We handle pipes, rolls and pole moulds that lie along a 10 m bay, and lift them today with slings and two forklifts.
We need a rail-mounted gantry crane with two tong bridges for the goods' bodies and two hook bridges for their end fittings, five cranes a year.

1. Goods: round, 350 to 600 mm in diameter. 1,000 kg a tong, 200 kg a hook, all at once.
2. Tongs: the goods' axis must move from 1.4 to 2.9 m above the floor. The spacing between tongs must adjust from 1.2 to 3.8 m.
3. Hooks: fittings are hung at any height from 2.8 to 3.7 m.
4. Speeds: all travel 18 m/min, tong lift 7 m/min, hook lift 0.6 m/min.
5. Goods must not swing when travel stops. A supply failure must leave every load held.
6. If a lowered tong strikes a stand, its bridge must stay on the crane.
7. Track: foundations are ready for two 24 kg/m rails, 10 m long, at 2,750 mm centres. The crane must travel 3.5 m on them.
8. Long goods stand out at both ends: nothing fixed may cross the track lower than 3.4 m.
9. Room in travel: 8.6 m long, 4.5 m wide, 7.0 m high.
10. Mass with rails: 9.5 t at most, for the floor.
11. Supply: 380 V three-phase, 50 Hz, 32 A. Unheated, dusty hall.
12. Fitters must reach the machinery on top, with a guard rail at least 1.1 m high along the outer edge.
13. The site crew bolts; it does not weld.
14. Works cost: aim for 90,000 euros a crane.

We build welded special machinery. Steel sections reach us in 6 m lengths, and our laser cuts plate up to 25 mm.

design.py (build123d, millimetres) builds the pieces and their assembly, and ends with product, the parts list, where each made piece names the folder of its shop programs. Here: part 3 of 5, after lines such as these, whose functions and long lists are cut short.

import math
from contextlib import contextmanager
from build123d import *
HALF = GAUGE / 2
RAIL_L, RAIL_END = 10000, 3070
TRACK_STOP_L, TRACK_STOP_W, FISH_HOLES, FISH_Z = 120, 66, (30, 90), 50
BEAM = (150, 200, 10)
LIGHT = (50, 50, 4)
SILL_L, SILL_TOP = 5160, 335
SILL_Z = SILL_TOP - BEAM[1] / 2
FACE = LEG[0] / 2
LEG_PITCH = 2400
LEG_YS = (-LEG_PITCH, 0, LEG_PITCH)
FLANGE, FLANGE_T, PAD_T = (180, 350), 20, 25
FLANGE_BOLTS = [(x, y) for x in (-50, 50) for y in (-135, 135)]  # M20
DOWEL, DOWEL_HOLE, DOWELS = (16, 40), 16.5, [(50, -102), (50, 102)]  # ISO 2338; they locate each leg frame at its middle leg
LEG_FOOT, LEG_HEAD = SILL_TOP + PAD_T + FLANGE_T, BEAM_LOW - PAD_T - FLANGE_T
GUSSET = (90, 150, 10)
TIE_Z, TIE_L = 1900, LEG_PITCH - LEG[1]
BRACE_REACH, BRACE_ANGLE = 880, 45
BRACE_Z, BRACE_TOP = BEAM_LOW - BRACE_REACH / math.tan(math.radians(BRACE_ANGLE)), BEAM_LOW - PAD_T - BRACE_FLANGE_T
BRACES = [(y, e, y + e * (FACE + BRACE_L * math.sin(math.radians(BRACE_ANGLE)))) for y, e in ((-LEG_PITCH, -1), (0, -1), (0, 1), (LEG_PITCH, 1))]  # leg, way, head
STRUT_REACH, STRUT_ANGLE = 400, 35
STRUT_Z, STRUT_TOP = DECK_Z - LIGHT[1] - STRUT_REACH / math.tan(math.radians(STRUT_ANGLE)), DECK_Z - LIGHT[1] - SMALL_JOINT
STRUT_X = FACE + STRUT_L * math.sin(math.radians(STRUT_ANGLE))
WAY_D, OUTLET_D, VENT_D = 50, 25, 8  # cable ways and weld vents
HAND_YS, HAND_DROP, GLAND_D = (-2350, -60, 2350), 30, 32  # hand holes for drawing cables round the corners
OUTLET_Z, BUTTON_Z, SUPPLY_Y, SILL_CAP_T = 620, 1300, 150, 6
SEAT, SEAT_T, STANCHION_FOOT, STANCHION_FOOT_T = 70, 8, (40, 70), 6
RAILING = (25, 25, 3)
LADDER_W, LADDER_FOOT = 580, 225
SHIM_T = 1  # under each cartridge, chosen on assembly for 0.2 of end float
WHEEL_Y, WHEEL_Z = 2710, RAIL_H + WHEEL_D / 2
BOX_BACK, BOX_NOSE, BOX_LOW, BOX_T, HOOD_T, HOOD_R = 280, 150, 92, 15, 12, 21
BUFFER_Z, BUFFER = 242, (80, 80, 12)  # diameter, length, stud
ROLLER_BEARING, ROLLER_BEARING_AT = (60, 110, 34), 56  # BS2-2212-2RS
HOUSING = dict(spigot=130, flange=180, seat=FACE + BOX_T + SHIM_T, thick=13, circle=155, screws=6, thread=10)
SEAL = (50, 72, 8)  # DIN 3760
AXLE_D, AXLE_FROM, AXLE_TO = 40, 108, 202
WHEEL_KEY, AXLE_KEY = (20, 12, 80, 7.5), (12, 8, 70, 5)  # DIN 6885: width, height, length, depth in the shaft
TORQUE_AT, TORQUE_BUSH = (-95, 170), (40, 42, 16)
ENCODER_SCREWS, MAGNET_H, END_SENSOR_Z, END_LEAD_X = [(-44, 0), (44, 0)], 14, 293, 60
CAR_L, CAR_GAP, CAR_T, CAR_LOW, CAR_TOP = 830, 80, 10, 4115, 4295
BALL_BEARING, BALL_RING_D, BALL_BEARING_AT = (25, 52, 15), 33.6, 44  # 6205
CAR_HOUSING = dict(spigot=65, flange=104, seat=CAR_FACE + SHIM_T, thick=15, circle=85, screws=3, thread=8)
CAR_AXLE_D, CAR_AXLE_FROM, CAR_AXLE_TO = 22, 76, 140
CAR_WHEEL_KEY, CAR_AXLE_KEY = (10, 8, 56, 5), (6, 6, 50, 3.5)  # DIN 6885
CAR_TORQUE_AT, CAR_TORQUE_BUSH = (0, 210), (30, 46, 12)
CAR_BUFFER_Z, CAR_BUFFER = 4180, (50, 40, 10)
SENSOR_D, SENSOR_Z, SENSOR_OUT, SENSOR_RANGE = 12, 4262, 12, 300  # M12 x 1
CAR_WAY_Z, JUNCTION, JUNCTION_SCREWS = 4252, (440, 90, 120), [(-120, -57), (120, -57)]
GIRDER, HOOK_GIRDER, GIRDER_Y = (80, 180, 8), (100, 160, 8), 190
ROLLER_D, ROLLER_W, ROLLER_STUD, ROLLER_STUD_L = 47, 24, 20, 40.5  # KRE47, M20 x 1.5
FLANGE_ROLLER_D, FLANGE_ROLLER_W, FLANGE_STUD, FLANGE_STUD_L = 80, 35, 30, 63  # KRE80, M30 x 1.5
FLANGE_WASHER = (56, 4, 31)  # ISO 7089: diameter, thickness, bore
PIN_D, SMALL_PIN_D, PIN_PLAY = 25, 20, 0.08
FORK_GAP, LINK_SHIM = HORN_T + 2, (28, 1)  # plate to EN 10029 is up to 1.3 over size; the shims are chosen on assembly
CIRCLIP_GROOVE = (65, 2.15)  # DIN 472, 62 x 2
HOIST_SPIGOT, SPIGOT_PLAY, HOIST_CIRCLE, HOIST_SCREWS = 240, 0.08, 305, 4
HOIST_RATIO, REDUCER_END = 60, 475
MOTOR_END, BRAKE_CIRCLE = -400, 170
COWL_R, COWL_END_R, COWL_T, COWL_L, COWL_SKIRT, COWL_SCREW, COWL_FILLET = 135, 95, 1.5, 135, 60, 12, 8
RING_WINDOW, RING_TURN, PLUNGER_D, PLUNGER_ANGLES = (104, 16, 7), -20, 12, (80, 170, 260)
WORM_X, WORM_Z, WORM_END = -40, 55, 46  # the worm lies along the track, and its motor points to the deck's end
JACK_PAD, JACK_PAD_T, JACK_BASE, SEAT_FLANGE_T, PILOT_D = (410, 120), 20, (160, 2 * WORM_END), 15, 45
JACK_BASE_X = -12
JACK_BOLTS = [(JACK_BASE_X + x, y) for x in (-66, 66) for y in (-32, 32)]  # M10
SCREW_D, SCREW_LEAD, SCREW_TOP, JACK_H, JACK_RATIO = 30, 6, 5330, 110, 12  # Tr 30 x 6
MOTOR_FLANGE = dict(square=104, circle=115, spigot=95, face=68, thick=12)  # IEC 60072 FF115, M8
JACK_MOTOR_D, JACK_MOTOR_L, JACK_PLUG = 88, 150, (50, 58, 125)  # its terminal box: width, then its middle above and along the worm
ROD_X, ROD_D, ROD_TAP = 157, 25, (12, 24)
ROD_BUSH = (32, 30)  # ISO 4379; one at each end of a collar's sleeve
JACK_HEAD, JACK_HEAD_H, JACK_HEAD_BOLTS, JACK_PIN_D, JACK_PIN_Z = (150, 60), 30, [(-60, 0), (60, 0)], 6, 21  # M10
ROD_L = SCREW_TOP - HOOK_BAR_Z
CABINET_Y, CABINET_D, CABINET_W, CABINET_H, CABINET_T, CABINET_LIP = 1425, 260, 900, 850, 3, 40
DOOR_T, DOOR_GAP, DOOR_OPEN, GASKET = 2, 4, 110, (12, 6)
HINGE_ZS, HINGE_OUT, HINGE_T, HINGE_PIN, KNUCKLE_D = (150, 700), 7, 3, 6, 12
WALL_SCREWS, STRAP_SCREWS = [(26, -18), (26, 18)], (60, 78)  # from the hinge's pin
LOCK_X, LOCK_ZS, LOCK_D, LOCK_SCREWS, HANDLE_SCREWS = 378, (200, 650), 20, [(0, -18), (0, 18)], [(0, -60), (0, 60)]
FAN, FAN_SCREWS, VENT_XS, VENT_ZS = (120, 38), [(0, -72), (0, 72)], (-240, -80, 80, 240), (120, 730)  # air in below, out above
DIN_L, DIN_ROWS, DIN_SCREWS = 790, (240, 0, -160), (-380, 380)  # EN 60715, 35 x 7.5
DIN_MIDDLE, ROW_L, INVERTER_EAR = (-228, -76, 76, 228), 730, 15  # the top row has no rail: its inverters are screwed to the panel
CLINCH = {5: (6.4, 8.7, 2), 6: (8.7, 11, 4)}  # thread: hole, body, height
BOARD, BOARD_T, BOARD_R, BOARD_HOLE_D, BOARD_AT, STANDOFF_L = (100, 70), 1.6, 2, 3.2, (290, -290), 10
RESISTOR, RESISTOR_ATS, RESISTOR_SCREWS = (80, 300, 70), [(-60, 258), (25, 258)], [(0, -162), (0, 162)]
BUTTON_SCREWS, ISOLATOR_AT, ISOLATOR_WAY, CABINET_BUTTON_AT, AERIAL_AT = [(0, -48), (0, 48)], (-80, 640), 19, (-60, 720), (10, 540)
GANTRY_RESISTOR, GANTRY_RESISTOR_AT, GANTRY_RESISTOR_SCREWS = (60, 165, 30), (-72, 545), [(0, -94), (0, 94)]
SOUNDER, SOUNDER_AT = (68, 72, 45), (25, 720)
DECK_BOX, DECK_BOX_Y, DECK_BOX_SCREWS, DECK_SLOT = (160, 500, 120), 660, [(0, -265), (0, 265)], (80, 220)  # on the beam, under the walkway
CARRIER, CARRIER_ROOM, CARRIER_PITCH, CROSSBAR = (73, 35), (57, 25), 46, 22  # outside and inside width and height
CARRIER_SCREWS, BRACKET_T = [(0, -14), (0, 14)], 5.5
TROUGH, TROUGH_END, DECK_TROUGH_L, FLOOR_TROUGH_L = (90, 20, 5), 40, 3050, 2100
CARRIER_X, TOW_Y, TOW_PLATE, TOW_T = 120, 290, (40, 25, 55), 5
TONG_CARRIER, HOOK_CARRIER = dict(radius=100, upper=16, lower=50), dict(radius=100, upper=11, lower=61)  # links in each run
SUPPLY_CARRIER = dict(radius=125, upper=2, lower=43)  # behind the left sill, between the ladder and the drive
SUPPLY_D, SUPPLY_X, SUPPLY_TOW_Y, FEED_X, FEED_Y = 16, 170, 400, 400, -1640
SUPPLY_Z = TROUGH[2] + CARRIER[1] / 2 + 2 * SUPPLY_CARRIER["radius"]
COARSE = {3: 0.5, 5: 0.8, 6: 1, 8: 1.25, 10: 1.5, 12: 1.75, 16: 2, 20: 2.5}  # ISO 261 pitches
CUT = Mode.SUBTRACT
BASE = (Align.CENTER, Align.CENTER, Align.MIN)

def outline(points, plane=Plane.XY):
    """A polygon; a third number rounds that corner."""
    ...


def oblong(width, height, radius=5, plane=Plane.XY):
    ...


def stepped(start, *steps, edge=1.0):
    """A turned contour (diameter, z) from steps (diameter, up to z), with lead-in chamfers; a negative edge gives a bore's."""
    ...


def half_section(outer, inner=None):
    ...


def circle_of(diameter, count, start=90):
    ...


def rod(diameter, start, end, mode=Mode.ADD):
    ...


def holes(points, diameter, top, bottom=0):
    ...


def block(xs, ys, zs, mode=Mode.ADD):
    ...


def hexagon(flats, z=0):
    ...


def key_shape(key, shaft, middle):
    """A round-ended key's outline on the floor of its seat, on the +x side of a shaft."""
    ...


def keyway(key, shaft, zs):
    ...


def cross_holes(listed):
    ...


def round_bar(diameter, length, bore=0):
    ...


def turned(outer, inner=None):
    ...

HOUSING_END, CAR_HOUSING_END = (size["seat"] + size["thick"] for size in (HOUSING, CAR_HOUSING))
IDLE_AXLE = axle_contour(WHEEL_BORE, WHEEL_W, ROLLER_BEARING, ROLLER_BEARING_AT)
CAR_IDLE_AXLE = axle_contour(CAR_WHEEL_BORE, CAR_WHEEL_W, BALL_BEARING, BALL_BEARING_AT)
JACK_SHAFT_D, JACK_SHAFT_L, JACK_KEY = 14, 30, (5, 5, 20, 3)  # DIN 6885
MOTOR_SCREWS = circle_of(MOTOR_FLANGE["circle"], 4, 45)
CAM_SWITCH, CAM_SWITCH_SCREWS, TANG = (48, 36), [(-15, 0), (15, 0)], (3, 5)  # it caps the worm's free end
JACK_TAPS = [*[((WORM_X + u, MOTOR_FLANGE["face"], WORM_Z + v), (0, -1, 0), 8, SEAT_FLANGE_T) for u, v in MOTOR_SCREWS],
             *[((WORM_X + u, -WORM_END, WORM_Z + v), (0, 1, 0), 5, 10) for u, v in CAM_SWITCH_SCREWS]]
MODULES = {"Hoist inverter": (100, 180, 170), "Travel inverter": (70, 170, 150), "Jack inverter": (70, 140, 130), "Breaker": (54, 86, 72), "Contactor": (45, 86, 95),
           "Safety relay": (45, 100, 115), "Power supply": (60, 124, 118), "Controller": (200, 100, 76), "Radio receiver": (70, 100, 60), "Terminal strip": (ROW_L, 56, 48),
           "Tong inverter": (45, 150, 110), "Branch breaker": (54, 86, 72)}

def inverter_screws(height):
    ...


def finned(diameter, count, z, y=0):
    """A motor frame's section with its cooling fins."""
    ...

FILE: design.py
def make_screw_jack():
    face, square = MOTOR_FLANGE["face"], MOTOR_FLANGE["square"]
    worm, neck = Plane((WORM_X, 0, WORM_Z), x_dir=(-1, 0, 0), z_dir=(0, 1, 0)), face - SEAT_FLANGE_T
    barrel = turned([(46, -WORM_END), (46, neck - 14), (70, neck)])
    bore = turned(stepped(-WORM_END, (17.1, -20.1), (20.6, 29.9), (30.2, 40.1), (24.1, face - 3.5), (MOTOR_FLANGE["spigot"], face), edge=0))
    with BuildPart() as part:
        extrude(oblong(*JACK_BASE, 12, Plane((JACK_BASE_X, 0, 0))), SEAT_FLANGE_T)
        revolve(half_section([(PILOT_D - 2.4, -8), (PILOT_D - 0.4, -7), (PILOT_D - 0.4, 0), (84, 0), (84, 88), (52, 98), (52, JACK_H)]), Axis.Z)
        add(worm * barrel)
        extrude(oblong(square, square, 12, worm.offset(neck)), SEAT_FLANGE_T)
        add(worm * bore, mode=CUT)
        holes([(0, 0)], SCREW_D + 0.2, JACK_H, -8)
        holes([(0, 0)], 59.2, WORM_Z + 20.1, WORM_Z - 20.1)
        cross_holes(JACK_TAPS)
        holes(JACK_BOLTS, 11, SEAT_FLANGE_T)
    return part.part


def make_jack_wheel():
    return round_bar(59, 40, SCREW_D + 0.1)


def make_jack_worm():
    floor, mouth = MOTOR_FLANGE["face"] - JACK_SHAFT_L - 1, MOTOR_FLANGE["face"] - 4
    with BuildPart() as part:  # a collar takes its thrust, and its hollow end the motor's shaft and key
        revolve(half_section(stepped(-WORM_END, (17, -20), (20.5, 30), (30, 40), (24, mouth), edge=0.5)), Axis.Z)
        revolve(half_section([(JACK_SHAFT_D, floor), (JACK_SHAFT_D, mouth - 0.5), (JACK_SHAFT_D + 1, mouth)]), Axis.Z, mode=CUT)
        keyway(JACK_KEY, JACK_SHAFT_D, (floor, mouth))
        block((-10, 10), (-TANG[0] / 2 - 0.02, TANG[0] / 2 + 0.02), (-WORM_END, TANG[1] + 0.5 - WORM_END), CUT)
    return part.part


def make_cam_switch():
    size, length = CAM_SWITCH
    with BuildPart() as part:
        revolve(half_section(stepped(0, (size, length), edge=1.5)), Axis.Z)
        revolve(half_section(stepped(0, (16.1, 7.9), (19.1, 14.1), (16.1, 21), edge=0)), Axis.Z, mode=CUT)
        holes(CAM_SWITCH_SCREWS, 5.5, 3)
        holes(CAM_SWITCH_SCREWS, 11, length, 3)
    return part.part


def make_cam_switch_shaft():
    with BuildPart() as part:
        revolve(half_section(stepped(0.5, (16, 8), (19, 14), (16, 20), edge=0)), Axis.Z)
        block((-7.5, 7.5), (-TANG[0] / 2, TANG[0] / 2), (-TANG[1], 0.5))
    return part.part


def make_jack_screw():
    with BuildPart() as part:
        revolve(half_section(stepped(2, (20, JACK_HEAD_H), (SCREW_D, ROD_L - 15), (SCREW_D + 6, ROD_L))), Axis.Z)
        rod(JACK_PIN_D, (0, -SCREW_D, JACK_PIN_Z), (0, SCREW_D, JACK_PIN_Z), CUT)
    return part.part

def make_jack_head():
    half = JACK_HEAD[1] / 2
    with BuildPart() as part:
        extrude(oblong(*JACK_HEAD, 20), SEAT_FLANGE_T)
        extrude(oblong(2 * half, 2 * half, 15), JACK_HEAD_H)
        holes([(0, 0)], 20, JACK_HEAD_H)
        holes(JACK_HEAD_BOLTS, 11, SEAT_FLANGE_T)
        rod(JACK_PIN_D, (0, -half, JACK_PIN_Z), (0, half, JACK_PIN_Z), CUT)
    return part.part


def make_jack_pin():
    return turned(stepped(0, (JACK_PIN_D, JACK_HEAD[1]), edge=0.6))


def make_rod_bush():
    outside, length = ROD_BUSH
    return turned(stepped(0, (outside + 0.04, length), edge=0.5), stepped(0, (ROD_D + 0.1, length), edge=-1))


def jack_rotor_contour(play):
    face = MOTOR_FLANGE["face"]
    return (17 + play, face + 30 - play), (48 + play, face + 85 + play), (17 + play, face + JACK_MOTOR_L - 15 + play)


def make_jack_motor():
    face, square, thick, (wide, high, along) = MOTOR_FLANGE["face"], MOTOR_FLANGE["square"], MOTOR_FLANGE["thick"], JACK_PLUG
    end = face + JACK_MOTOR_L
    with BuildPart() as part:
        extrude(oblong(square, square, 12, Plane.XY.offset(face)), thick)
        revolve(half_section(stepped(face - 3, (MOTOR_FLANGE["spigot"] - SPIGOT_PLAY, face + 3), edge=0.5)), Axis.Z)
        extrude(finned(JACK_MOTOR_D - 2, 12, face + thick), JACK_MOTOR_L - thick - 50)
        rod(JACK_MOTOR_D, (0, 0, end - 50), (0, 0, end))  # brake and encoder under the cowl
        chamfer(part.edges().group_by(Axis.Z)[-1], 8)
        block((-wide / 2, wide / 2), (20, high + 14), (along - wide / 2, along + wide / 2))  # terminal box
        revolve(half_section(stepped(face - 3, *jack_rotor_contour(0.1), edge=0)), Axis.Z, mode=CUT)
        holes(MOTOR_SCREWS, 9, face + thick, face)
    return part.part


def make_jack_rotor():
    tip, shoulder = MOTOR_FLANGE["face"] - JACK_SHAFT_L, MOTOR_FLANGE["face"]
    with BuildPart() as part:
        revolve(half_section(stepped(tip, (JACK_SHAFT_D - 0.03, shoulder), *jack_rotor_contour(0), edge=0.5)), Axis.Z)
        extrude(key_shape(JACK_KEY, JACK_SHAFT_D, tip + 3 + JACK_KEY[2] / 2), JACK_KEY[1])
    return part.part


def enclosure(width, height, depth, screws, hole, knob=0):
    """A surface-mounted box with fixing ears and a lid."""
    with BuildPart() as part:
        extrude(oblong(width - 2, height - 2, 6), depth - 12)
        extrude(oblong(width, height, 7, Plane.XY.offset(depth - 12)), 12)
        for x, y in screws:
            block((x - 10, x + 10), (0, y + math.copysign(9, y)), (0, 3))
        holes(screws, hole, 3)
        if knob:
            revolve(half_section([(22, depth), (22, depth + 10), (knob, depth + 12), (knob, depth + 20), (knob - 12, depth + 24)]), Axis.Z)
    return part.part


def make_junction_box():
    return enclosure(*JUNCTION, JUNCTION_SCREWS, 6.6)


def make_deck_box():
    high, length, depth = DECK_BOX
    with BuildPart() as part:
        add(enclosure(*DECK_BOX, DECK_BOX_SCREWS, 6.6))
        holes([(0, 0)], WAY_D + 12, depth / 4)  # the trunk comes in through the back, behind the terminals
        block((high / 2 - 2, high / 2 + 8), (-80, 80), (8, 82))  # entry frame for the carriers' cables
    return part.part


def make_feed_box():
    return enclosure(100, 160, 70, [(0, -92), (0, 92)], 9)


def make_stop_button():
    return enclosure(68, 72, 45, BUTTON_SCREWS, 5.5, 40)


def make_isolator():
    return enclosure(68, 76, 50, BUTTON_SCREWS, 5.5, 46)


def make_din_rail():
    side = [(13.5, 0), (13.5, 6.5), (17.5, 6.5), (17.5, 7.5), (12.5, 7.5), (12.5, 1)]
    with BuildPart() as part:
        extrude(outline(side + [(-y, z) for y, z in side[::-1]], Plane.YZ), DIN_L / 2, both=True)
        holes([(x, 0) for x in DIN_SCREWS + DIN_MIDDLE], 5.5, 1)
    return part.part


def inverter(width, height, depth):
    with BuildPart() as part:
        extrude(oblong(width, height, 3), depth)
        extrude(oblong(30, height + 2 * INVERTER_EAR + 18), 3)
        holes(inverter_screws(height), 5.5, 3)
    return part.part


def module(width, height, depth):
    with BuildPart() as part:
        extrude(outline([(-height / 2, 3), (height / 2, 3), (height / 2, depth - 20), (height / 2 - 14, depth - 20), (height / 2 - 14, depth),
                         (14 - height / 2, depth), (14 - height / 2, depth - 20), (-height / 2, depth - 20)], Plane.YZ), width / 2, both=True)
        block((-width, width), (-17.5, 17.5), (6.5, 7.5), CUT)  # its spring foot grips the rail's lips
        block((-width, width), (-15.5, 15.5), (3, 6.5), CUT)
    return part.part


def make_hoist_inverter():
    return inverter(*MODULES["Hoist inverter"])


def make_travel_inverter():
    return inverter(*MODULES["Travel inverter"])


def make_jack_inverter():
    return inverter(*MODULES["Jack inverter"])


def make_breaker():
    return module(*MODULES["Breaker"])


def make_contactor():
    return module(*MODULES["Contactor"])


def make_safety_relay():
    return module(*MODULES["Safety relay"])


def make_power_supply():
    return module(*MODULES["Power supply"])


def make_controller():
    return module(*MODULES["Controller"])


def make_radio_receiver():
    return module(*MODULES["Radio receiver"])


def make_terminal_strip():
    return module(*MODULES["Terminal strip"])


def make_tong_inverter():
    return module(*MODULES["Tong inverter"])


def make_branch_breaker():
    return module(*MODULES["Branch breaker"])


def make_end_bracket():
    with BuildPart() as part:
        block((-14, 14), (-12, 12), (1, 8))
        block((-14, 14), (-20, 20), (8, 30))
        holes([(0, 0)], 10, 30, 3)
        holes([(0, 0)], 5.5, 3)
    return part.part


def make_earth_lug():
    with BuildPart() as part:
        extrude(oblong(12, 20, 5, Plane((0, 4, 0))), 1)
        rod(7, (0, 10, 4), (0, 22, 4))
        holes([(0, 0)], 6.4, 1)
    return part.part


def make_braking_resistor():
    wide, high, deep = RESISTOR
    with BuildPart() as part:
        add(enclosure(*RESISTOR, RESISTOR_SCREWS, 5.5))
        block((3 - wide / 2, wide / 2 - 3), (10 - high / 2, high / 2 - 10), (35, deep - 2), CUT)
        for y in range(-120, 121, 15):  # the cage's slots
            block((-wide, wide), (y - 3, y + 3), (38, deep - 14), CUT)
    return part.part


def make_gantry_resistor():
    wide, high, deep = GANTRY_RESISTOR
    with BuildPart() as part:
        extrude(oblong(wide, high), deep)
        extrude(oblong(wide / 2, 2 * GANTRY_RESISTOR_SCREWS[1][1] + 18, 4), 3)
        for x in range(-20, 21, 8):  # cooling ribs
            block((x - 2, x + 2), (-high / 2, high / 2), (deep - 3, deep), CUT)
        holes(GANTRY_RESISTOR_SCREWS, 5.5, 3)
    return part.part


def make_sounder():
    deep = SOUNDER[2]
    with BuildPart() as part:
        add(enclosure(*SOUNDER, BUTTON_SCREWS, 5.5))
        revolve(half_section([(36, deep - 10), (56, deep)], [(24, deep - 10), (16, deep)]), Axis.Z, mode=CUT)  # the mouth
    return part.part


def make_cabinet_fan():
    size, depth = FAN
    with BuildPart() as part:
        extrude(oblong(size, size, 8), depth)
        extrude(oblong(20, 2 * FAN_SCREWS[1][1] + 16), 10)
        revolve(half_section([(size - 4, 4), (size - 4, depth)], [(50, 4), (50, depth)]), Axis.Z, mode=CUT)
        holes(circle_of(83, 7), 32, depth)
        holes(FAN_SCREWS, 5, 10)
    return part.part


def make_exhaust_filter():
    size = FAN[0]
    with BuildPart() as part:  # a mat in a frame, behind a grille
        extrude(oblong(size, size, 8), 18)
        extrude(oblong(20, 2 * FAN_SCREWS[1][1] + 16), 10)
        with Locations((0, 0, 14)):
            with GridLocations(28, 28, 4, 4):
                Box(24, 24, 4, align=BASE, mode=CUT)
        holes(FAN_SCREWS, 5, 10)
    return part.part


def make_door_gasket():
    (strip, thick), wide, high = GASKET, CABINET_W - 36, CABINET_H - 20
    with BuildPart() as part:
        extrude(oblong(wide, high, strip + 5), thick)
        extrude(oblong(wide - 2 * strip, high - 2 * strip), thick, mode=CUT)
    return part.part


def make_door_hinge():
    """z is the pin, x runs along the shut door and y along the cabinet's side."""
    radius = KNUCKLE_D / 2
    with BuildPart() as part:
        Cylinder(radius, 60)
        block((HINGE_OUT - HINGE_T, HINGE_OUT), (0, WALL_SCREWS[0][0] + 8), (-30, 30))
        with Locations(Rot(0, 0, -DOOR_OPEN)):  # the stop
            block((0, 14), (-5, 0), (-30, 30))
        Cylinder(radius + 0.3, 30, mode=CUT)
        block((0, 10), (-1, 8), (-15, 15), CUT)
        Cylinder(HINGE_PIN / 2, 30)
        cross_holes([((HINGE_OUT, y, z), (-1, 0, 0), 5.5, HINGE_T) for y, z in WALL_SCREWS])
    return part.part


def make_hinge_strap():
    with BuildPart() as part:
        Cylinder(KNUCKLE_D / 2, 29.8)
        block((0, STRAP_SCREWS[1] + 10), (0, HINGE_T), (-14.9, 14.9))
        Cylinder(HINGE_PIN / 2 + 0.05, 30, mode=CUT)
        cross_holes([((x, 0, 0), (0, 1, 0), 5.5, HINGE_T) for x in STRAP_SCREWS])
    return part.part


def make_door_lock():
    """z runs inward from the door's inner face."""
    with BuildPart() as part:
        extrude(oblong(32, 48, 8), 10)
        rod(LOCK_D, (0, 0, -14), (0, 0, 0))
        for x, y in ((12, -12), (-12, 12)):  # the tongue's stops
            rod(6, (x, y, 10), (x, y, 14))
        revolve(half_section(stepped(-14, (16.2, -2.9), (12.1, 10), edge=0)), Axis.Z, mode=CUT)
        holes(LOCK_SCREWS, 5, 10)
    return part.part


def make_lock_tongue():
    seat = DOOR_GAP + CABINET_T
    with BuildPart() as part:
        revolve(half_section(stepped(-5, (16, -3), (12, 10.1), (18, 14), edge=0)), Axis.Z)
        block((-4, 4), (-4, 4), (-13, -5))  # square for the key
        block((0, 48), (-9, 9), (10.1, 14))
        extrude(outline([(-9, 10.1), (-2, seat), (2, seat), (9, 10.1)], Plane.YZ.offset(30)), 18)  # its ramps draw the door onto the gasket
    return part.part


def make_door_handle():
    (_, low), (_, high) = HANDLE_SCREWS
    with BuildPart() as part:
        with BuildLine() as path:
            FilletPolyline((0, low, 0), (0, low, 40), (0, high, 40), (0, high, 0), radius=15)
        with BuildSketch(Plane((0, low, 0))):
            Circle(5)
        sweep(path=path.line)
        holes(HANDLE_SCREWS, 5, 12)
    return part.part


def make_aerial():
    with BuildPart() as part:
        extrude(oblong(24, 2 * BUTTON_SCREWS[1][1] + 18, 8), 3)
        revolve(half_section([(60, 0), (60, 8), (38, 14), (34, 80), (24, 88)]), Axis.Z)
        holes(BUTTON_SCREWS, 5.5, 3)
    return part.part


def grommet(hole, wall, bore):
    return turned([(hole + 0.04, -wall), (hole + 0.04, 0), (hole + 10, 0), (hole + 8, 3)], [(bore, -wall), (bore, 3)])


def make_way_grommet():
    return grommet(WAY_D, BEAM[2], WAY_D - 4)


def make_wall_bush():
    return grommet(OUTLET_D, CABINET_T, OUTLET_D - 4)


def make_outlet_grommet():
    return grommet(OUTLET_D, GIRDER[2], OUTLET_D - 4)


def make_blind_grommet():
    return grommet(WAY_D, BEAM[2], 0)


def make_supply_gland():
    with BuildPart() as part:
        revolve(half_section([(GLAND_D, -BEAM[2]), (GLAND_D, 0), (38, 0), (38, 28), (28, 36)]), Axis.Z)
        extrude(hexagon(41), 8)
        holes([(0, 0)], SUPPLY_D + 0.5, 36, -BEAM[2])
    return part.part


def make_grease_nipple():
    with BuildPart() as part:
        revolve(half_section([(6, -5.5), (6, 3), (4.5, 5), (6.5, 8), (4, 10)]), Axis.Z)
        extrude(hexagon(7), 3)
    return part.part


def make_sheave_circlip():
    with BuildPart() as part:
        add(round_bar(CIRCLIP_GROOVE[0] - 0.1, 2, 55))
        block((0, 40), (-7, 7), (0, 2), CUT)
    return part.part


def tube_plug(width, height, wall):
    with BuildPart() as part:
        extrude(oblong(width, height, 1.5 * wall), 3)
        extrude(oblong(width - 2 * wall + 0.04, height - 2 * wall + 0.04, wall), -12)
    return part.part


def make_handrail_plug():
    return tube_plug(*RAILING)


def make_stop_plug():
    return tube_plug(*LIGHT)


def make_board_standoff():
    with BuildPart() as part:
        extrude(hexagon(5.5), STANDOFF_L)
        rod(3, (0, 0, -5), (0, 0, 0))
        holes([(0, 0)], 3, STANDOFF_L, STANDOFF_L - 7)
    return part.part


HEX_HEADS = {10: (16, 6.4), 12: (18, 7.5), 16: (24, 10), 20: (30, 12.5)}  # ISO 4017: across flats, height
CAP_HEADS = {3: (5.5, 2.5), 5: (8.5, 4), 6: (10, 5), 8: (13, 6), 10: (16, 8), 12: (18, 10)}  # ISO 4762: diameter, key
LOCK_NUTS = {16: (14.8, 19.6), 20: (18, 24)}  # ISO 7040: hexagon's height, whole height


def bolt(thread, length):
    with BuildPart() as part:
        extrude(hexagon(HEX_HEADS[thread][0]), HEX_HEADS[thread][1])
        rod(thread, (0, 0, -length), (0, 0, 0))
    return part.part


def cap_screw(thread, length):
    head, key = CAP_HEADS[thread]
    with BuildPart() as part:
        Cylinder(head / 2, thread, align=BASE)
        rod(thread, (0, 0, -length), (0, 0, 0))
        extrude(hexagon(key, 0.45 * thread), thread, mode=CUT)
    return part.part


def lock_nut(thread):
    flats, (nut, whole) = HEX_HEADS[thread][0], LOCK_NUTS[thread]
    with BuildPart() as part:
        extrude(hexagon(flats), nut)
        rod(0.87 * flats, (0, 0, nut), (0, 0, whole))
        holes([(0, 0)], thread, whole)
    return part.part


def make_flange_bolt():
    return bolt(20, 40)


def make_foot_bolt():
    return bolt(16, 30)


def make_frame_bolt():
    return bolt(16, 35)


def make_head_bolt():
    return bolt(16, 50)


def make_fish_bolt():
    return bolt(16, 90)


def make_lug_bolt():
    return bolt(12, 30)


def make_small_bolt():
    return bolt(10, 16)


def make_dowel():
    return turned(stepped(0, DOWEL, edge=1.6))


def make_link_shim():
    return round_bar(*LINK_SHIM, SMALL_PIN_D + 0.1)


def make_claw_screw():
    return cap_screw(12, 60)


def make_rod_screw():
    return cap_screw(12, 40)


def make_flange_screw():
    return cap_screw(10, 25)


def make_housing_screw():
    return cap_screw(8, 25)


def make_brake_screw():
    return cap_screw(8, 70)


def make_cover_screw():
    return cap_screw(6, 12)


def make_fitting_screw():
    return cap_screw(5, 10)


def make_board_screw():
    return cap_screw(3, 6)


def make_cabinet_screw():
    return cap_screw(10, 16)


def plain_nut(thread, flats, high):
    with BuildPart() as part:
        extrude(hexagon(flats), high)
        holes([(0, 0)], thread, high)
    return part.part


def make_roller_nut():
    return plain_nut(ROLLER_STUD, 30, 18)


def make_flange_roller_washer():
    return round_bar(*FLANGE_WASHER)


def make_flange_roller_nut():
    return plain_nut(FLANGE_STUD, 46, 25.6)


def make_earth_nut():
    return plain_nut(6, 10, 5.2)


def clinch_nut(thread):
    hole, body, high = CLINCH[thread]
    return turned([(hole, -0.9), (hole, 0), (body, 0), (body, high)], [(thread, -0.9), (thread, high)])


def make_small_clinch_nut():
    return clinch_nut(5)


def make_large_clinch_nut():
    return clinch_nut(6)


def make_large_lock_nut():
    return lock_nut(20)


def make_small_lock_nut():
    return lock_nut(16)


# ======== Parts list

S235, S355, C45, ALLOY, SHEET = "mild steel S235", "structural steel S355", "steel C45", "alloy steel 42CrMo4", "steel DC01"
WHITE, RED, YELLOW, GREY, WHEEL_GREY, PALE, BLUE = (f"{colour} paint" for colour in ("#f4f4ec", "#c8161d", "#efec55", "#7a7b78", "#a2a39e", "#c3c3d2", "#4596b4"))
BRIGHT, DARK, EARTH = "steel", "blackened steel", "green plastic"
PIECES = {}


def made(material, finish, *names):
    for name in names:
        PIECES[name] = {"folder": name.lower().replace(" ", "_"), "material": material, "finish": finish}


def bought(name, sold_as, grams=None, finish=BRIGHT, threads=(), **more):
    PIECES[name] = {"bought": sold_as, **({"grams": grams, "finish": finish} if grams else {}), **({"threads": list(threads)} if threads else {}), **more}


def thread(male, d, pitch, start, end, at=(0, 0)):
    return {"male": male, "d": d, "pitch": pitch, "from": [*at, start], "to": [*at, end]}


made(S355, WHITE, "Sill", "Cabinet sill", "Runway beam", "Runway end", "Cross beam", "Leg flange", "Leg pad", "Cross flange", "Cross pad", "Gusset", "Wheel cheek", "Carriage cheek",
     "Bridge torque lug", "Hoist girder", "Hook girder", "Hoist bearer", "Guide plate", "Guide web", "Roller lug", "Rope anchor", "Post", "Post cap", "Jack pad", "Runway stop",
     "Stanchion", "Handrail", "Knee rail", "End post", "End rail", "Rung", "Runway lip", "Inner cheek", "Claw", "Brace flange", "Brace pad")
made(S235, WHITE, "Corner leg", "Middle leg", "Side tie", "Knee brace", "Walkway strut", "Outrigger", "Edge tube", "Deck end plate", "Walkway plate", "Landing plate",
     "Sill cap", "Seat plate", "Stanchion foot", "Ladder stringer", "Wheel hood", "Carriage hood", "Carriage cover", "Cross ledge", "Small flange", "Small pad",
     "Deck trough", "Floor trough", "Tow plate", "Button plate", "Limit striker", "Toe board", "End toe board")
made(S355, GREY, "Runway bar", "Gantry torque lug", "Head cheek", "Sheave plate", "Rope keeper", "Jaw side", "Jaw hub", "Jaw horn", "Cross link", "Hook bar", "Hook")
made(S355, GREY, "Jaw face", "Jaw back", "Limit flag")
made(S235, YELLOW, "Hoist end plate", "Hoist foot", "Hoist shell")
made(SHEET, YELLOW, "Motor cowl")
made(SHEET, PALE, "Cabinet wrap", "Cabinet floor", "Cabinet roof", "Cabinet lip", "Cabinet door")
made(S235, PALE, "Panel spacer", "Switch block")
made("galvanised steel DX51D", "zinc steel", "Mounting panel", "Gantry shim", "Bridge shim", "Cross pack", "Post pack")
made(ALLOY, WHEEL_GREY, "Gantry wheel", "Gantry float wheel")
made(ALLOY, DARK, "Gantry idle axle", "Gantry drive axle", "Bridge idle axle", "Bridge drive axle", "Pivot pin", "Sheave pin", "Clevis pin", "Link pin")
made(C45, DARK, "Bridge wheel", "Bridge float wheel", "Gantry spacer", "Bridge spacer", "Sheave spacer", "Guide rod", "Rod collar")
made("hardened shaft steel", DARK, "Hook rod")
made(C45, WHITE, "Gantry blind housing", "Gantry open housing", "Bridge blind housing", "Bridge open housing")
made(S355, DARK, "Drum", "Drum hub", "Drum disc", "Guide fork")
made("cast iron", DARK, "Sheave")
made("phosphor bronze", "bronze", "Jaw bush")
made("acetal (POM)", "black plastic", "Rope guide")
made("FR4", "green plastic", "Fuse board")
made(S355, WHITE, "Roller plate")
made("wear steel 450 HB", WHITE, "Wear strip")  # its running face is masked and greased

bought("Floor rail", "light rail 24 kg/m GB/T 11264, 10 m", 244600, "dark grey paint")
bought("Track stop", "bolt-on end stop for 24 kg/m rail", 7500, GREY)
bought("Gantry buffer", "cellular polyurethane buffer 80 x 80, stud M12", 420, "#c8161d plastic", [thread(True, BUFFER[2], 1.75, 0, -HOOD_T)])
bought("Bridge buffer", "cellular polyurethane buffer 50 x 40, stud M10", 90, "#e6e2d0 plastic", [thread(True, CAR_BUFFER[2], 1.5, 0, -CAR_T)])
for use, sold, inner, outer in (("Gantry", "sealed spherical roller bearing BS2-2212-2RS, 60 x 110 x 34", 440, 880), ("Bridge", "sealed ball bearing 6205-2RS, 25 x 52 x 15", 45, 85),
                                ("Drum", "sealed ball bearing 6212-2RS C3, 60 x 110 x 22", 280, 500), ("Sheave", "sealed double-row ball bearing 3305-2RS C3, 25 x 62 x 25.4", 110, 240)):
    bought(f"{use} inner ring", sold, inner)
    bought(f"{use} outer ring", sold, outer)
bought("Shaft seal", "radial shaft seal DIN 3760 A 50 x 72 x 8 NBR", 35, "black rubber")
for use, key in (("Gantry wheel", WHEEL_KEY), ("Gantry drive", AXLE_KEY), ("Bridge wheel", CAR_WHEEL_KEY), ("Bridge drive", CAR_AXLE_KEY)):
    bought(f"{use} key", "parallel key DIN 6885 A {} x {} x {}".format(*key), round(math.prod(key[:3]) * 0.0074))
GANTRY_UNIT = "shaft-mounted helical gear motor 380 V 1.1 kW 1400 rpm, 44:1, with spring brake and winding thermostat"
BRIDGE_UNIT = "shaft-mounted helical gear motor 380 V 0.4 kW 1380 rpm, 35:1, with spring brake and winding thermostat"
HOIST_MOTOR = "flange hoist motor 380 V 3 kW 1400 rpm, 40% duty, with winding thermostat"
HOIST_REDUCER = "three-stage planetary reducer 60:1, 1600 N m, input through the hollow output"
ACTUATOR = "self-locking electric linear actuator, permanent-magnet 380 V 0.4 kW, 20 kN at 6 mm/s, holds 40 kN, stroke 150, with end switches"
JACK = "screw jack 10 kN with motor flange: worm gearbox 12:1 with travelling lead screw Tr 30 x 6"
JACK_MOTOR = "permanent-magnet flange motor 380 V 0.25 kW 1400 rpm, with spring brake and multiturn absolute encoder"
CAM_UNIT = "geared rotary limit switch 3600:1, 24 V, two positive-opening contacts"
HINGE_UNIT = "screw-on corner hinge for enclosures, 60 long, stop at 110 degrees"
LOCK_UNIT = "sealed quarter-turn lock with friction spring, for an 8 mm square key"
TRACK_ROLLER = "stud track roller bearing KRE47-PP with eccentric collar"
HEAVY_ROLLER = "stud track roller bearing KRE80-PP with eccentric collar"
bought("Gantry gearmotor", GANTRY_UNIT, 41000, RED)
bought("Gantry output", GANTRY_UNIT, 1500)
bought("Bridge gearmotor", BRIDGE_UNIT, 19000, RED)
bought("Bridge output", BRIDGE_UNIT, 400)
bought("Gantry torque bush", "rubber-metal torque bush 40 x 42, tapped M16", 260, GREY, [thread(False, TORQUE_BUSH[2], 2, 0, TORQUE_BUSH[1])])
bought("Bridge torque bush", "rubber-metal torque bush 30 x 46, tapped M12", 160, GREY, [thread(False, CAR_TORQUE_BUSH[2], 1.75, 0, CAR_TORQUE_BUSH[1])])
bought("Encoder", "bearingless multiturn absolute encoder 24 V, 58 mm", 280, "aluminium")
bought("Bridge encoder", "bearingless multiturn absolute encoder 24 V, 42 mm", 160, "aluminium")
bought("Encoder magnet", "magnet bolt M10", 35, BRIGHT, [thread(True, 10, 1.5, 0, -12)])
bought("Limit sensor", "photoelectric limit sensor M12 x 1, 24 V, range 300 mm", 30, "black plastic", [thread(True, SENSOR_D, 1, 0, -30)])
bought("Final limit switch", "fail-safe inductive sensor M12 x 1, 24 V, range 4 mm, two channels", 40, "yellow plastic", [thread(True, SENSOR_D, 1, 0, -30)])
bought("Roller stud", TRACK_ROLLER, 160, BRIGHT, [thread(True, ROLLER_STUD, 1.5, -19.5, -ROLLER_STUD_L)])
bought("Guide roller", TRACK_ROLLER, 210)
bought("Flange roller stud", HEAVY_ROLLER, 740, BRIGHT, [thread(True, FLANGE_STUD, 1.5, -31, -FLANGE_STUD_L)])
bought("Flange roller", HEAVY_ROLLER, 930)
bought("Hoist motor", HOIST_MOTOR, 46000, YELLOW, [*[thread(False, 8, 1.25, MOTOR_END, MOTOR_END + 18, spot) for spot in circle_of(BRAKE_CIRCLE, 3)],
       *[{"male": False, "d": 6, "pitch": 1, "from": [x * COWL_R, y * COWL_R, MOTOR_END + COWL_SCREW], "to": [x * (COWL_R - 14), y * (COWL_R - 14), MOTOR_END + COWL_SCREW]} for x, y in circle_of(2, 3)]])
bought("Hoist rotor", HOIST_MOTOR, 18000)
bought("Hoist brake", "spring-applied disc brake 60 N m, coil 180 V DC, air gap 0.6", 7500, "black paint")
bought("Brake disc", "spring-applied disc brake 60 N m, coil 180 V DC, air gap 0.6", 900, "aluminium")
bought("Hoist reducer", HOIST_REDUCER, 62000, YELLOW, [thread(False, 5, 0.8, REDUCER_END, REDUCER_END - 12, spot) for spot in ENCODER_SCREWS])
bought("Reducer output", HOIST_REDUCER, 18000)
bought("Reducer input", HOIST_REDUCER, 3400, BRIGHT, [thread(False, 10, 1.5, REDUCER_END - MAGNET_H, REDUCER_END - MAGNET_H - 16)])
bought("Hoist coupling", "steel hub of jaw coupling size 24, bore 28 with keyway and set screw", 480, DARK)
bought("Hoist spider", "spider 64 Shore D of jaw coupling size 24, 75 N m, 0.2 mm of offset", 22, "grey plastic")
bought("Rope presser", "spring plunger M12 with acetal nose and locking patch, 20 to 55 N", 16, DARK, [thread(True, PLUNGER_D, 1.75, 13, -12.8)])
bought("Rope clamp", "drum clamp plate with groove and heel, for 11 mm rope", 190, "zinc steel")
bought("Link shim", "shim ring DIN 988 20 x 28 x 1", 2)
bought("Rope terminal", "swaged stud terminal M20 for 11 mm rope", 470, "zinc steel", [thread(True, 20, 2.5, 70, -40)])
bought("Load cell", "ring load cell 20 kN, 24 V, 4 to 20 mA", 180)
bought("Tong actuator", ACTUATOR, 9500, GREY)
bought("Actuator rod", ACTUATOR, 1800)
bought("Cable reel", "enclosed spring cable reel with 7 slip rings, 380 V 10 A, pays out 3 m", 5200, WHITE)
bought("Cable cleat", "cable clamp for 10 mm cable, tapped M8", 40, "grey plastic", [thread(False, 8, 1.25, 0, 18)])
for use, spec in (("Tong", TONG_CARRIER), ("Hook", HOOK_CARRIER), ("Supply", SUPPLY_CARRIER)):
    bent, top, end = round(math.pi * spec["radius"] / CARRIER_PITCH), CARRIER[1] + 2 * spec["radius"], -(spec["upper"] + 0.5) * CARRIER_PITCH
    sold = f"cable carrier, inside 57 x 25, R{spec['radius']}, {spec['upper'] + bent + spec['lower']} links of 46, with steel end brackets and strain relief"
    bought(f"{use} carrier run", sold, 42 * spec["lower"] + 120, "#2b2b2b plastic")
    bought(f"{use} carrier bend", sold, 42 * (spec["upper"] + bent) + 120, "#2b2b2b plastic", [thread(False, 5, 0.8, top, top - BRACKET_T, (end + u, v)) for u, v in CARRIER_SCREWS])
bought("Cam switch", CAM_UNIT, 380, BLUE)
bought("Cam switch shaft", CAM_UNIT, 20)
bought("Screw jack", JACK, 5200, BLUE, [{"male": False, "d": d, "pitch": COARSE[d], "from": list(mouth), "to": list(Vector(mouth) + Vector(way) * depth)} for mouth, way, d, depth in JACK_TAPS])
bought("Jack wheel", JACK, 700, "bronze")
bought("Jack worm", JACK, 290)
bought("Jack screw", JACK, 7400, BRIGHT, [thread(True, 20, 2.5, JACK_HEAD_H, 2)])
bought("Jack head", "two-bolt head plate M20 for a screw jack, drilled for its locking pin", 1300, GREY, [thread(False, 20, 2.5, JACK_HEAD_H, 0)])
bought("Rod bush", "self-lubricating bronze bush ISO 4379, 25 x 32 x 30", 80, "bronze")
bought("Jack motor", JACK_MOTOR, 3400, BLUE)
bought("Jack rotor", JACK_MOTOR, 950)
bought("Junction box", "terminal box IP65 440 x 90 x 120 with sockets and a cable entry frame", 2500, WHITE)
bought("Deck box", "terminal box IP65 500 x 160 x 120 with 80 terminals and a cable entry frame", 4800, WHITE)
bought("Feed box", "floor feed socket 380 V 32 A", 900, PALE)
bought("Stop button", "emergency stop button in its box, key release, two NC contacts, 24 V", 220, "#e6e2d0 plastic")
bought("Isolator", "lockable main switch 380 V 32 A in its box", 350, "grey plastic")
bought("DIN rail", "top-hat rail EN 60715 35 x 7.5", 260, "zinc steel")
bought("Hoist inverter", "vector inverter 380 V 4 kW 9.5 A with brake output and safe torque off", 2300, "dark grey plastic")
bought("Travel inverter", "vector inverter 380 V 2.2 kW 5.8 A with brake output and safe torque off", 1400, "dark grey plastic")
bought("Jack inverter", "vector inverter 380 V 0.37 kW 1.2 A with brake output and safe torque off", 900, "dark grey plastic")
bought("Breaker", "circuit breaker 3-pole 380 V C32, with rail clip", 380, "white plastic")
bought("Branch breaker", "circuit breaker 3-pole 380 V C20, with rail clip", 360, "white plastic")
bought("Tong inverter", "vector inverter 380 V 0.55 kW 1.6 A with safe torque off, with rail clip", 700, "dark grey plastic")
bought("Contactor", "contactor 380 V 32 A, coil 24 V, with rail clip", 380, "grey plastic")
bought("Safety relay", "safety relay 24 V with four two-channel inputs, with rail clip", 280, "yellow plastic")
bought("Power supply", "power supply 380 V to 24 V 5 A, with rail clip", 750, "aluminium")
bought("Controller", "PLC 24 V with encoder, analogue and relay modules, with rail clip", 900, "dark grey plastic")
bought("Radio receiver", "crane radio remote receiver 24 V, with rail clip", 300, "grey plastic")
bought("Terminal strip", "plug-in terminal blocks 380 V 32 A with earth terminals, with rail clip", 1400, "grey plastic")
bought("Braking resistor", "braking resistor 150 ohm 500 W in a touch-proof cage, with thermal switch", 1700, "zinc steel")
bought("Gantry resistor", "aluminium-housed braking resistor 200 ohm 200 W, with thermal switch", 550, "aluminium")
bought("Sounder", "electronic warning sounder 24 V 0.1 A, 105 dB(A) at 1 m", 200, "grey plastic")
bought("End bracket", "screw-down end bracket for top-hat rail", 25, "grey plastic")
bought("Earth lug", "earth ring terminal M6, DIN 46234", 3, "copper")
bought("Grease nipple", "grease nipple DIN 71412 A M6", 3, "zinc steel", [thread(True, 6, 1, 0, -5.5)])
bought("Sheave circlip", "retaining clip for bores DIN 472 62 x 2", 11, DARK, material="spring steel", flexible=True)
bought("Cabinet fan", "filter fan 120 x 38, 24 V 12 W, 250 m3/h", 380, "black plastic", [thread(False, 5, 0.8, 0, 10, spot) for spot in FAN_SCREWS])
bought("Exhaust filter", "exhaust filter 120 x 120 with mat, IP54", 110, "grey plastic", [thread(False, 5, 0.8, 0, 10, spot) for spot in FAN_SCREWS])
bought("Door gasket", "self-adhesive EPDM foam strip 12 x 6, 3.4 m", 40, "black rubber", material="foam")
bought("Door hinge", HINGE_UNIT, 100, "zinc steel")
bought("Hinge strap", HINGE_UNIT, 75, "zinc steel")
bought("Door lock", LOCK_UNIT, 90, "zinc steel", [thread(False, 5, 0.8, 0, 10, spot) for spot in LOCK_SCREWS])
bought("Lock tongue", LOCK_UNIT, 55, "zinc steel")
bought("Door handle", "bow handle 120, tapped M5", 40, "aluminium", [thread(False, 5, 0.8, 0, 12, spot) for spot in HANDLE_SCREWS])
bought("Aerial", "low-profile aerial 433 MHz with coaxial lead", 120, "black plastic")
bought("Way grommet", "open grommet 50 mm, EPDM", 12, "black rubber")
bought("Outlet grommet", "membrane grommet 25 mm, EPDM", 3, "grey rubber")
bought("Wall bush", "ribbed push-in cable bush 25 mm, nylon", 2, "grey plastic")
bought("Blind grommet", "blind grommet 50 mm, EPDM", 30, "white rubber")
bought("Supply gland", "cable gland M32 x 1.5 with cord grip, for 16 mm cable", 45, "grey plastic", [thread(True, GLAND_D, 1.5, 0, -BEAM[2])])
bought("Handrail plug", "ribbed tube plug 25 x 25", 4, "white plastic")
bought("Stop plug", "ribbed tube plug 50 x 50", 14, "white plastic")
bought("Board standoff", "hexagon spacer M3 x 10, male and female", 2, "brass", [thread(True, 3, 0.5, 0, -5), thread(False, 3, 0.5, STANDOFF_L, STANDOFF_L - 7)])
for use, sold in {"Flange bolt": "ISO4017 M20x40", "Foot bolt": "ISO4017 M16x30", "Frame bolt": "ISO4017 M16x35", "Head bolt": "ISO4017 M16x50", "Lug bolt": "ISO4017 M12x30", "Fish bolt": "ISO4017 M16x90",
                  "Claw screw": "ISO4762 M12x60", "Rod screw": "ISO4762 M12x40", "Jack pin": "ISO2338 6x60", "Flange roller washer": "ISO7089 M30", "Flange roller nut": "ISO4032 M30x1.5",
                  "Flange screw": "ISO4762 M10x25", "Housing screw": "ISO4762 M8x25", "Brake screw": "ISO4762 M8x70", "Cover screw": "ISO4762 M6x12",
                  "Fitting screw": "ISO4762 M5x10", "Board screw": "ISO4762 M3x6", "Cabinet screw": "ISO4762 M10x16", "Roller nut": "ISO4032 M20x1.5", "Earth nut": "ISO4032 M6",
                  "Small bolt": "ISO4017 M10x16", "Dowel": "ISO2338 16x40", "Small clinch nut": "CLINCH M5", "Large clinch nut": "CLINCH M6", "Large lock nut": "ISO7040 M20", "Small lock nut": "ISO7040 M16"}.items():
    bought(use, sold)


# ======== Erection: each copy's place, body and joins, in the order of assembly

X, Y, Z = Vector(1, 0, 0), Vector(0, 1, 0), Vector(0, 0, 1)
PLACES = {name: [] for name in PIECES}
BODIES = {"ground": []}
JOINS, JOINTS, STOPS, LOOPS, COUPLES, DRIVES, TOOLS, LOADS, CABLES, GROUPS = ([] for _ in range(10))
BENCH = [[]]


def at(x=0, y=0, z=0, up=Z, along=None):
    """A place: the piece's z points up, its x along; laid level, its y points to the sky."""
    return Location(Plane((x, y, z), x_dir=along or (X if abs(up.Z) > 0.999 else Z.cross(up)), z_dir=up))


def figures(vector):
    return [round(v, 4) + 0.0 for v in vector]


class Site:
    """A frame on one body, in which pieces are put, joints set and cables laid."""

    def __init__(self, body, frame=Location()):
        self.body, self.frame = body, frame

    def __mul__(self, place):
        return Site(self.body, self.frame * place)

    def on(self, body):
        return Site(body, self.frame)

    def point(self, *xyz):
        return (self.frame * Pos(*xyz)).position

    def way(self, vector):
        return self.point(*vector) - self.point(0, 0, 0)

    def copy(self, piece, place=Location()):
        PLACES[piece].append(self.frame * place)
        name = f"{piece}-{len(PLACES[piece])}"
        BODIES.setdefault(self.body, []).append(name)
        return name

    def step(self, names, way, travel, **more):
        """The way is a direction, or a list of moves from the place outward."""
        how = {"path": [figures(self.way(move)) for move in way]} if isinstance(way, list) else {"from": figures(self.way(way)), "travel": travel}
        BENCH[-1].append({"put": list(names), **(how if BENCH[-1] else {}), **more})

    def put(self, piece, place, way, travel, *to, by="weld"):
        return self.put_all(piece, [place], way, travel, *to, by=by)[0]

    def put_all(self, piece, places, way, travel, *to, by="weld"):
        names = [self.copy(piece, place) for place in places]
        self.step(names, way, travel)
        JOINS.extend([name, other, by] for name in names for other in to)
        return names

    def screw(self, piece, points, z, travel=50):
        return self.put_all(piece, [Pos(x, y, z) for x, y in points], Z, travel)

    @contextmanager
    def group(self, name, way, travel):
        """What is built aside and comes in as one."""
        BENCH.append([])
        yield
        name = f"{name} {1 + sum(g['group'].rpartition(' ')[0] == name for g in GROUPS)}"
        GROUPS.append({"group": name, "steps": BENCH.pop()})
        self.step(["@" + name], way, travel)

    def joint(self, name, kind, axis, point=(0, 0, 0), **more):
        """A new body of that name on this one."""
        JOINTS.append({"name": name, "type": kind, "on": self.body, "moves": name, "at": figures(self.point(*point)), "axis": figures(self.way(axis)), **more})
        return self.on(name)

    def via(self, *points):
        return [(self.body, self.point(*p)) for p in points]


def couple(follower, driver, between, **how):
    COUPLES.append({"follows": follower.body, "drive": driver.body, "between": list(between), **how})


def cable(d, corners, finish="light grey plastic", radii=()):
    """Straight runs between the corners, joined by bends; radii gives the first ones where they are wider than usual."""
    ways = [(b[1] - a[1]).normalized() for a, b in zip(corners, corners[1:])]
    through = [(*corners[0], ways[0])]
    for k, ((body, corner), a, b) in enumerate(zip(corners[1:], ways, ways[1:])):
        radius = max([3.6 * d, *radii[k:k + 1]])
        back = radius * math.tan(math.radians(a.get_angle(b)) / 2)
        if (corner - a * back - through[-1][1]).length > 0.5:
            through.append((body, corner - a * back, a))
        through.append((body, corner + b * back, b))
    through.append((*corners[-1], ways[-1]))
    CABLES.append({"d": d, "finish": finish, "through": [[body, figures(p), figures(w)] for body, p, w in through]})


def in_lane(points, lane):
    """The corners of a lead that starts so far beside a way's middle, and keeps its place in the bundle."""
    points, shift = [Vector(p) for p in points], Vector(lane)
    ways = [(b - a).normalized() for a, b in zip(points, points[1:])]
    corners = [points[0] + shift]
    for point, a, b in zip(points[1:], ways, ways[1:] + ways[-1:]):
        mitre = shift - a * (shift.dot(a + b) / a.dot(a + b))
        corners.append(point + mitre)
        shift = mitre - b * mitre.dot(b)
    return corners


def fixed_end(radius, upper, lower):
    """How far a carrier's fixed end lies from its moving end, toward the bend."""
    return (upper - lower) * CARRIER_PITCH


def lay_carrier(use, spec, tow, body):
    """A carrier in its trough on that body; tow lies under its moving end, x toward the bend. Gives the corners of the way through it."""
    reach, low = (spec["upper"] + 0.5) * CARRIER_PITCH, CARRIER[1] / 2
    tow.step([tow.on(body).copy(f"{use} carrier run", Pos(reach, 0, 0)), tow.copy(f"{use} carrier bend", Pos(reach, 0, 0))], Z, 300)
    tow.on(body).screw("Fitting screw", [(fixed_end(**spec) + u, v) for u, v in CARRIER_SCREWS], BRACKET_T)
    return [(reach + spec["radius"], z) for z in (low, low + 2 * spec["radius"])]

def hitch(tow, spec):
    tow.screw("Fitting screw", CARRIER_SCREWS, CARRIER[1] + 2 * spec["radius"] + TOW_T)


def bearing(use, shaft_site, seat_site, place, way, travel):
    rings = shaft_site.copy(f"{use} inner ring", place), seat_site.copy(f"{use} outer ring", place)
    seat_site.step(rings, way, travel)
    return rings


def encoder(site, shaft_site, shaft_end, face, piece="Encoder"):
    shaft_site.screw("Encoder magnet", [(0, 0)], shaft_end)
    site.put(piece, Pos(0, 0, face), Z, 30)
    site.screw("Fitting screw", ENCODER_SCREWS, face + 3)


def wheel_set(site, use, rail, guides, driven, measured=False):
    """A wheel on a live axle in two cartridges; a driven one carries its gearmotor toward +z. Gives the gearmotor's case and output."""
    gantry = use == "Gantry"
    size, seat, end = (HOUSING, ROLLER_BEARING_AT, HOUSING_END) if gantry else (CAR_HOUSING, BALL_BEARING_AT, CAR_HOUSING_END)
    turning = site.joint(f"{use.lower()} wheel {len(PLACES[use + ' spacer']) + 1}", "hinge", Z)
    rim = turning.put(f"{use} wheel" if guides else f"{use} float wheel", at(), -Y, 260)
    couple(turning, site, (rim, rail), friction=True)  # weight presses it on; a bridge's wheel runs on over both lengths of bar
    with turning.group("keyed axle", Z, 230):
        shaft = turning.put(f"{use} {'drive' if driven else 'idle'} axle", at(), Z, 0)
        turning.put(f"{use} wheel key", at(), X, 30, shaft, by="press")
    turning.put(f"{use} spacer", Rot(0, 180, 0), -Z, 80)
    for flip, is_open in ((at(), driven or measured), (Rot(0, 180, 0), False)):
        side = site * flip
        inner, _ = bearing(use, turning * flip, side, Pos(0, 0, seat), Z, 170)
        JOINS.append([inner, shaft, "press"])
        side.put(f"{use} shim", Pos(0, 0, size["seat"] - SHIM_T), Z, 170)
        cartridge = side.put(f"{use} {'open' if is_open else 'blind'} housing", at(), Z, 170)
        side.screw("Flange screw" if gantry else "Housing screw", circle_of(size["circle"], size["screws"]), end)
        if gantry and driven and is_open:
            side.put("Shaft seal", Pos(0, 0, end - SEAL[2]), Z, 130, cartridge, by="press")
    if measured:
        encoder(site, turning, (IDLE_AXLE if gantry else CAR_IDLE_AXLE)[-1][1], end, "Encoder" if gantry else "Bridge encoder")
    if not driven:
        return None
    ear, lug_t, axle_end = (TORQUE_AT, BOX_T, AXLE_TO) if gantry else (CAR_TORQUE_AT, CAR_T, CAR_AXLE_TO)
    turning.put(f"{use} drive key", at(), X, 20, shaft, by="press")
    with site.group("gearmotor", Z, 130):
        unit = [site.copy(f"{use} gearmotor"), turning.copy(f"{use} output")]
        site.step(unit, Z, 0)
        site.put(f"{use} torque bush", Pos(*ear, size["seat"] - SHIM_T), -Z, 40, unit[0], by="press")
    turning.screw("Frame bolt" if gantry else "Housing screw", [(0, 0)], axle_end + 10, 90)
    site.put("Frame bolt" if gantry else "Lug bolt", at(*ear, size["seat"] - SHIM_T - lug_t, -Z), -Z, 50)
    return unit


def track(ground):
    rails, stops = {}, {}
    for s in (1, -1):
        rails[s] = ground.put("Floor rail", at(s * HALF, RAIL_END - RAIL_L, 0, Y), Z, 300)
        for e, y in ((1, RAIL_END), (-1, RAIL_END - RAIL_L)):
            stops[s, e] = ground.put("Track stop", at(s * HALF, y - e * TRACK_STOP_L, 0, Z, X * e), Y * e, 150)
            for piece, out in (("Fish bolt", X), ("Small lock nut", -X)):
                ground.put_all(piece, [at(s * HALF + out.X * TRACK_STOP_W / 2, y - e * u, FISH_Z, out) for u in FISH_HOLES], out, 110)
    ground.put("Feed box", Pos(-HALF - FEED_X, FEED_Y, 0), Z, 300)
    ground.put("Floor trough", at(-HALF - SUPPLY_X, SUPPLY_TOW_Y + fixed_end(**SUPPLY_CARRIER) - TROUGH_END, 0, Y), Z, 300)
    return rails, stops


def sill(portal, s, rail):
    """A sill with its pads and wheel boxes. Gives its drive and its buffers."""
    site, buffers = portal * Pos(s * HALF, 0, 0), {}
    with site.group("sill", Z, 400):
        tube = site.put("Sill" if s > 0 else "Cabinet sill", at(0, -SILL_L / 2, SILL_Z, Y), Z, 0)
        for e in (-1, 1):
            site.put("Sill cap", at(0, e * (SILL_L / 2 - 2 * SILL_CAP_T), SILL_Z, Y * e), Y * e, 40, tube)
            box = site * at(0, e * WHEEL_Y, WHEEL_Z, X * e)
            cheeks = {k: box.put("Wheel cheek", Pos(0, 0, z), Z * k, 60, tube) for k, z in ((1, FACE), (-1, -FACE - BOX_T))}
            box.put("Wheel hood", Pos(0, 0, -FACE), X, 320, *cheeks.values())
        (site * at(0, WHEEL_Y, WHEEL_Z, X * s)).put("Gantry torque lug", Pos(*TORQUE_AT, FACE), Y, 60, cheeks[s])
        site.put_all("Small pad", [at(s * FACE, e * LADDER_W / 2, LADDER_FOOT, X * s) for e in (-1, 1)], X * s, 60, tube)
        if s < 0:
            site.put("Tow plate", at(-SUPPLY_X, SUPPLY_TOW_Y, SUPPLY_Z + CARRIER[1] / 2, Z, -X), -X, 60, tube)
        pads = site.put_all("Leg pad", [at(0, y, SILL_TOP, Z, X * s) for y in LEG_YS], Z, 120, tube)
        site.put_all("Dowel", [Pos(s * x, y, SILL_TOP) for x, y in DOWELS], Z, 120, pads[1], by="press")
        wheel_set(site * at(0, -WHEEL_Y, WHEEL_Z, X * s), "Gantry", rail, s < 0, False, s < 0)
        unit = wheel_set(site * at(0, WHEEL_Y, WHEEL_Z, X * s), "Gantry", rail, s < 0, True)
        for e in (-1, 1):
            buffers[e] = site.put("Gantry buffer", at(0, e * (WHEEL_Y + BOX_NOSE), BUFFER_Z, Y * e), Y * e, 30)
            site.put("Limit sensor", at(0, e * (WHEEL_Y + BOX_NOSE), END_SENSOR_Z, Y * e), Y * e, 120)
        site.put_all("Blind grommet", [at(-FACE, y, SILL_Z, -X) for y in HAND_YS], -X, 30, tube, by="press")
        site.put_all("Way grommet", [Pos(0, y, SILL_TOP) for y in LEG_YS], Z, 120, tube, by="press")
    return unit, buffers


def flange_bolts(site):
    for u, v in FLANGE_BOLTS:
        site.screw("Flange bolt", [(u, y + v) for y in LEG_YS], 0, 160)


def leg_frame(side):
    """Three flanged legs with their ties, knee braces and struts, MAG welded flat in a jig and bolted to the sill."""
    with side.group("leg frame", Z, 300):
        legs = [side.put("Middle leg", at(0, 0, LEG_FOOT, Z, X * side.way(Y).Y), Z, 0)]
        for e in (-1, 1):
            tie = side.put("Side tie", at(0, e * FACE, TIE_Z, Y * e), Y * e, 100, legs[0])
            legs.append(side.put("Corner leg", at(0, e * LEG_PITCH, LEG_FOOT, Z, X * side.way(Y).Y), Y * e, 100, tie))
        legs = dict(zip((0, -LEG_PITCH, LEG_PITCH), legs))
        for y, leg in legs.items():
            for end in (side * at(0, y, LEG_FOOT), side * at(0, y, LEG_HEAD, -Z)):
                flange = end.put("Leg flange", Pos(0, 0, -FLANGE_T), -Z, 60, leg)
                for e in (-1, 1):
                    end.put("Gusset", at(-e * GUSSET[2] / 2, e * FACE, 0, X * e), Y * e, 150, leg, flange)
            strut = side.put("Walkway strut", leaning((FACE, y, STRUT_Z), X, STRUT_ANGLE), X, 100, leg)
            side.put("Small flange", at(STRUT_X, y, STRUT_TOP, Z, Y), Z, 40, strut)
        for y, e, head in BRACES:
            brace = side.put("Knee brace", leaning((0, y + e * FACE, BRACE_Z), Y * e, BRACE_ANGLE), -X, 200, legs[y])
            side.put("Brace flange", Pos(0, head, BRACE_TOP), Z, 200, brace)
    flange_bolts(side * Pos(0, 0, LEG_FOOT))
    for y in (-LEG_PITCH, LEG_PITCH):
        out = Y * side.way(Y).Y
        side.put("Outlet grommet", at(0, y + out.Y * FACE, OUTLET_Z, out), out, 30, legs[y], by="press")


def seated(site, piece, beam, rise=0):
    return site.put(piece, Pos(0, rise, SEAT_T), Z, 80, site.put("Seat plate", at(), Z, 80, beam))
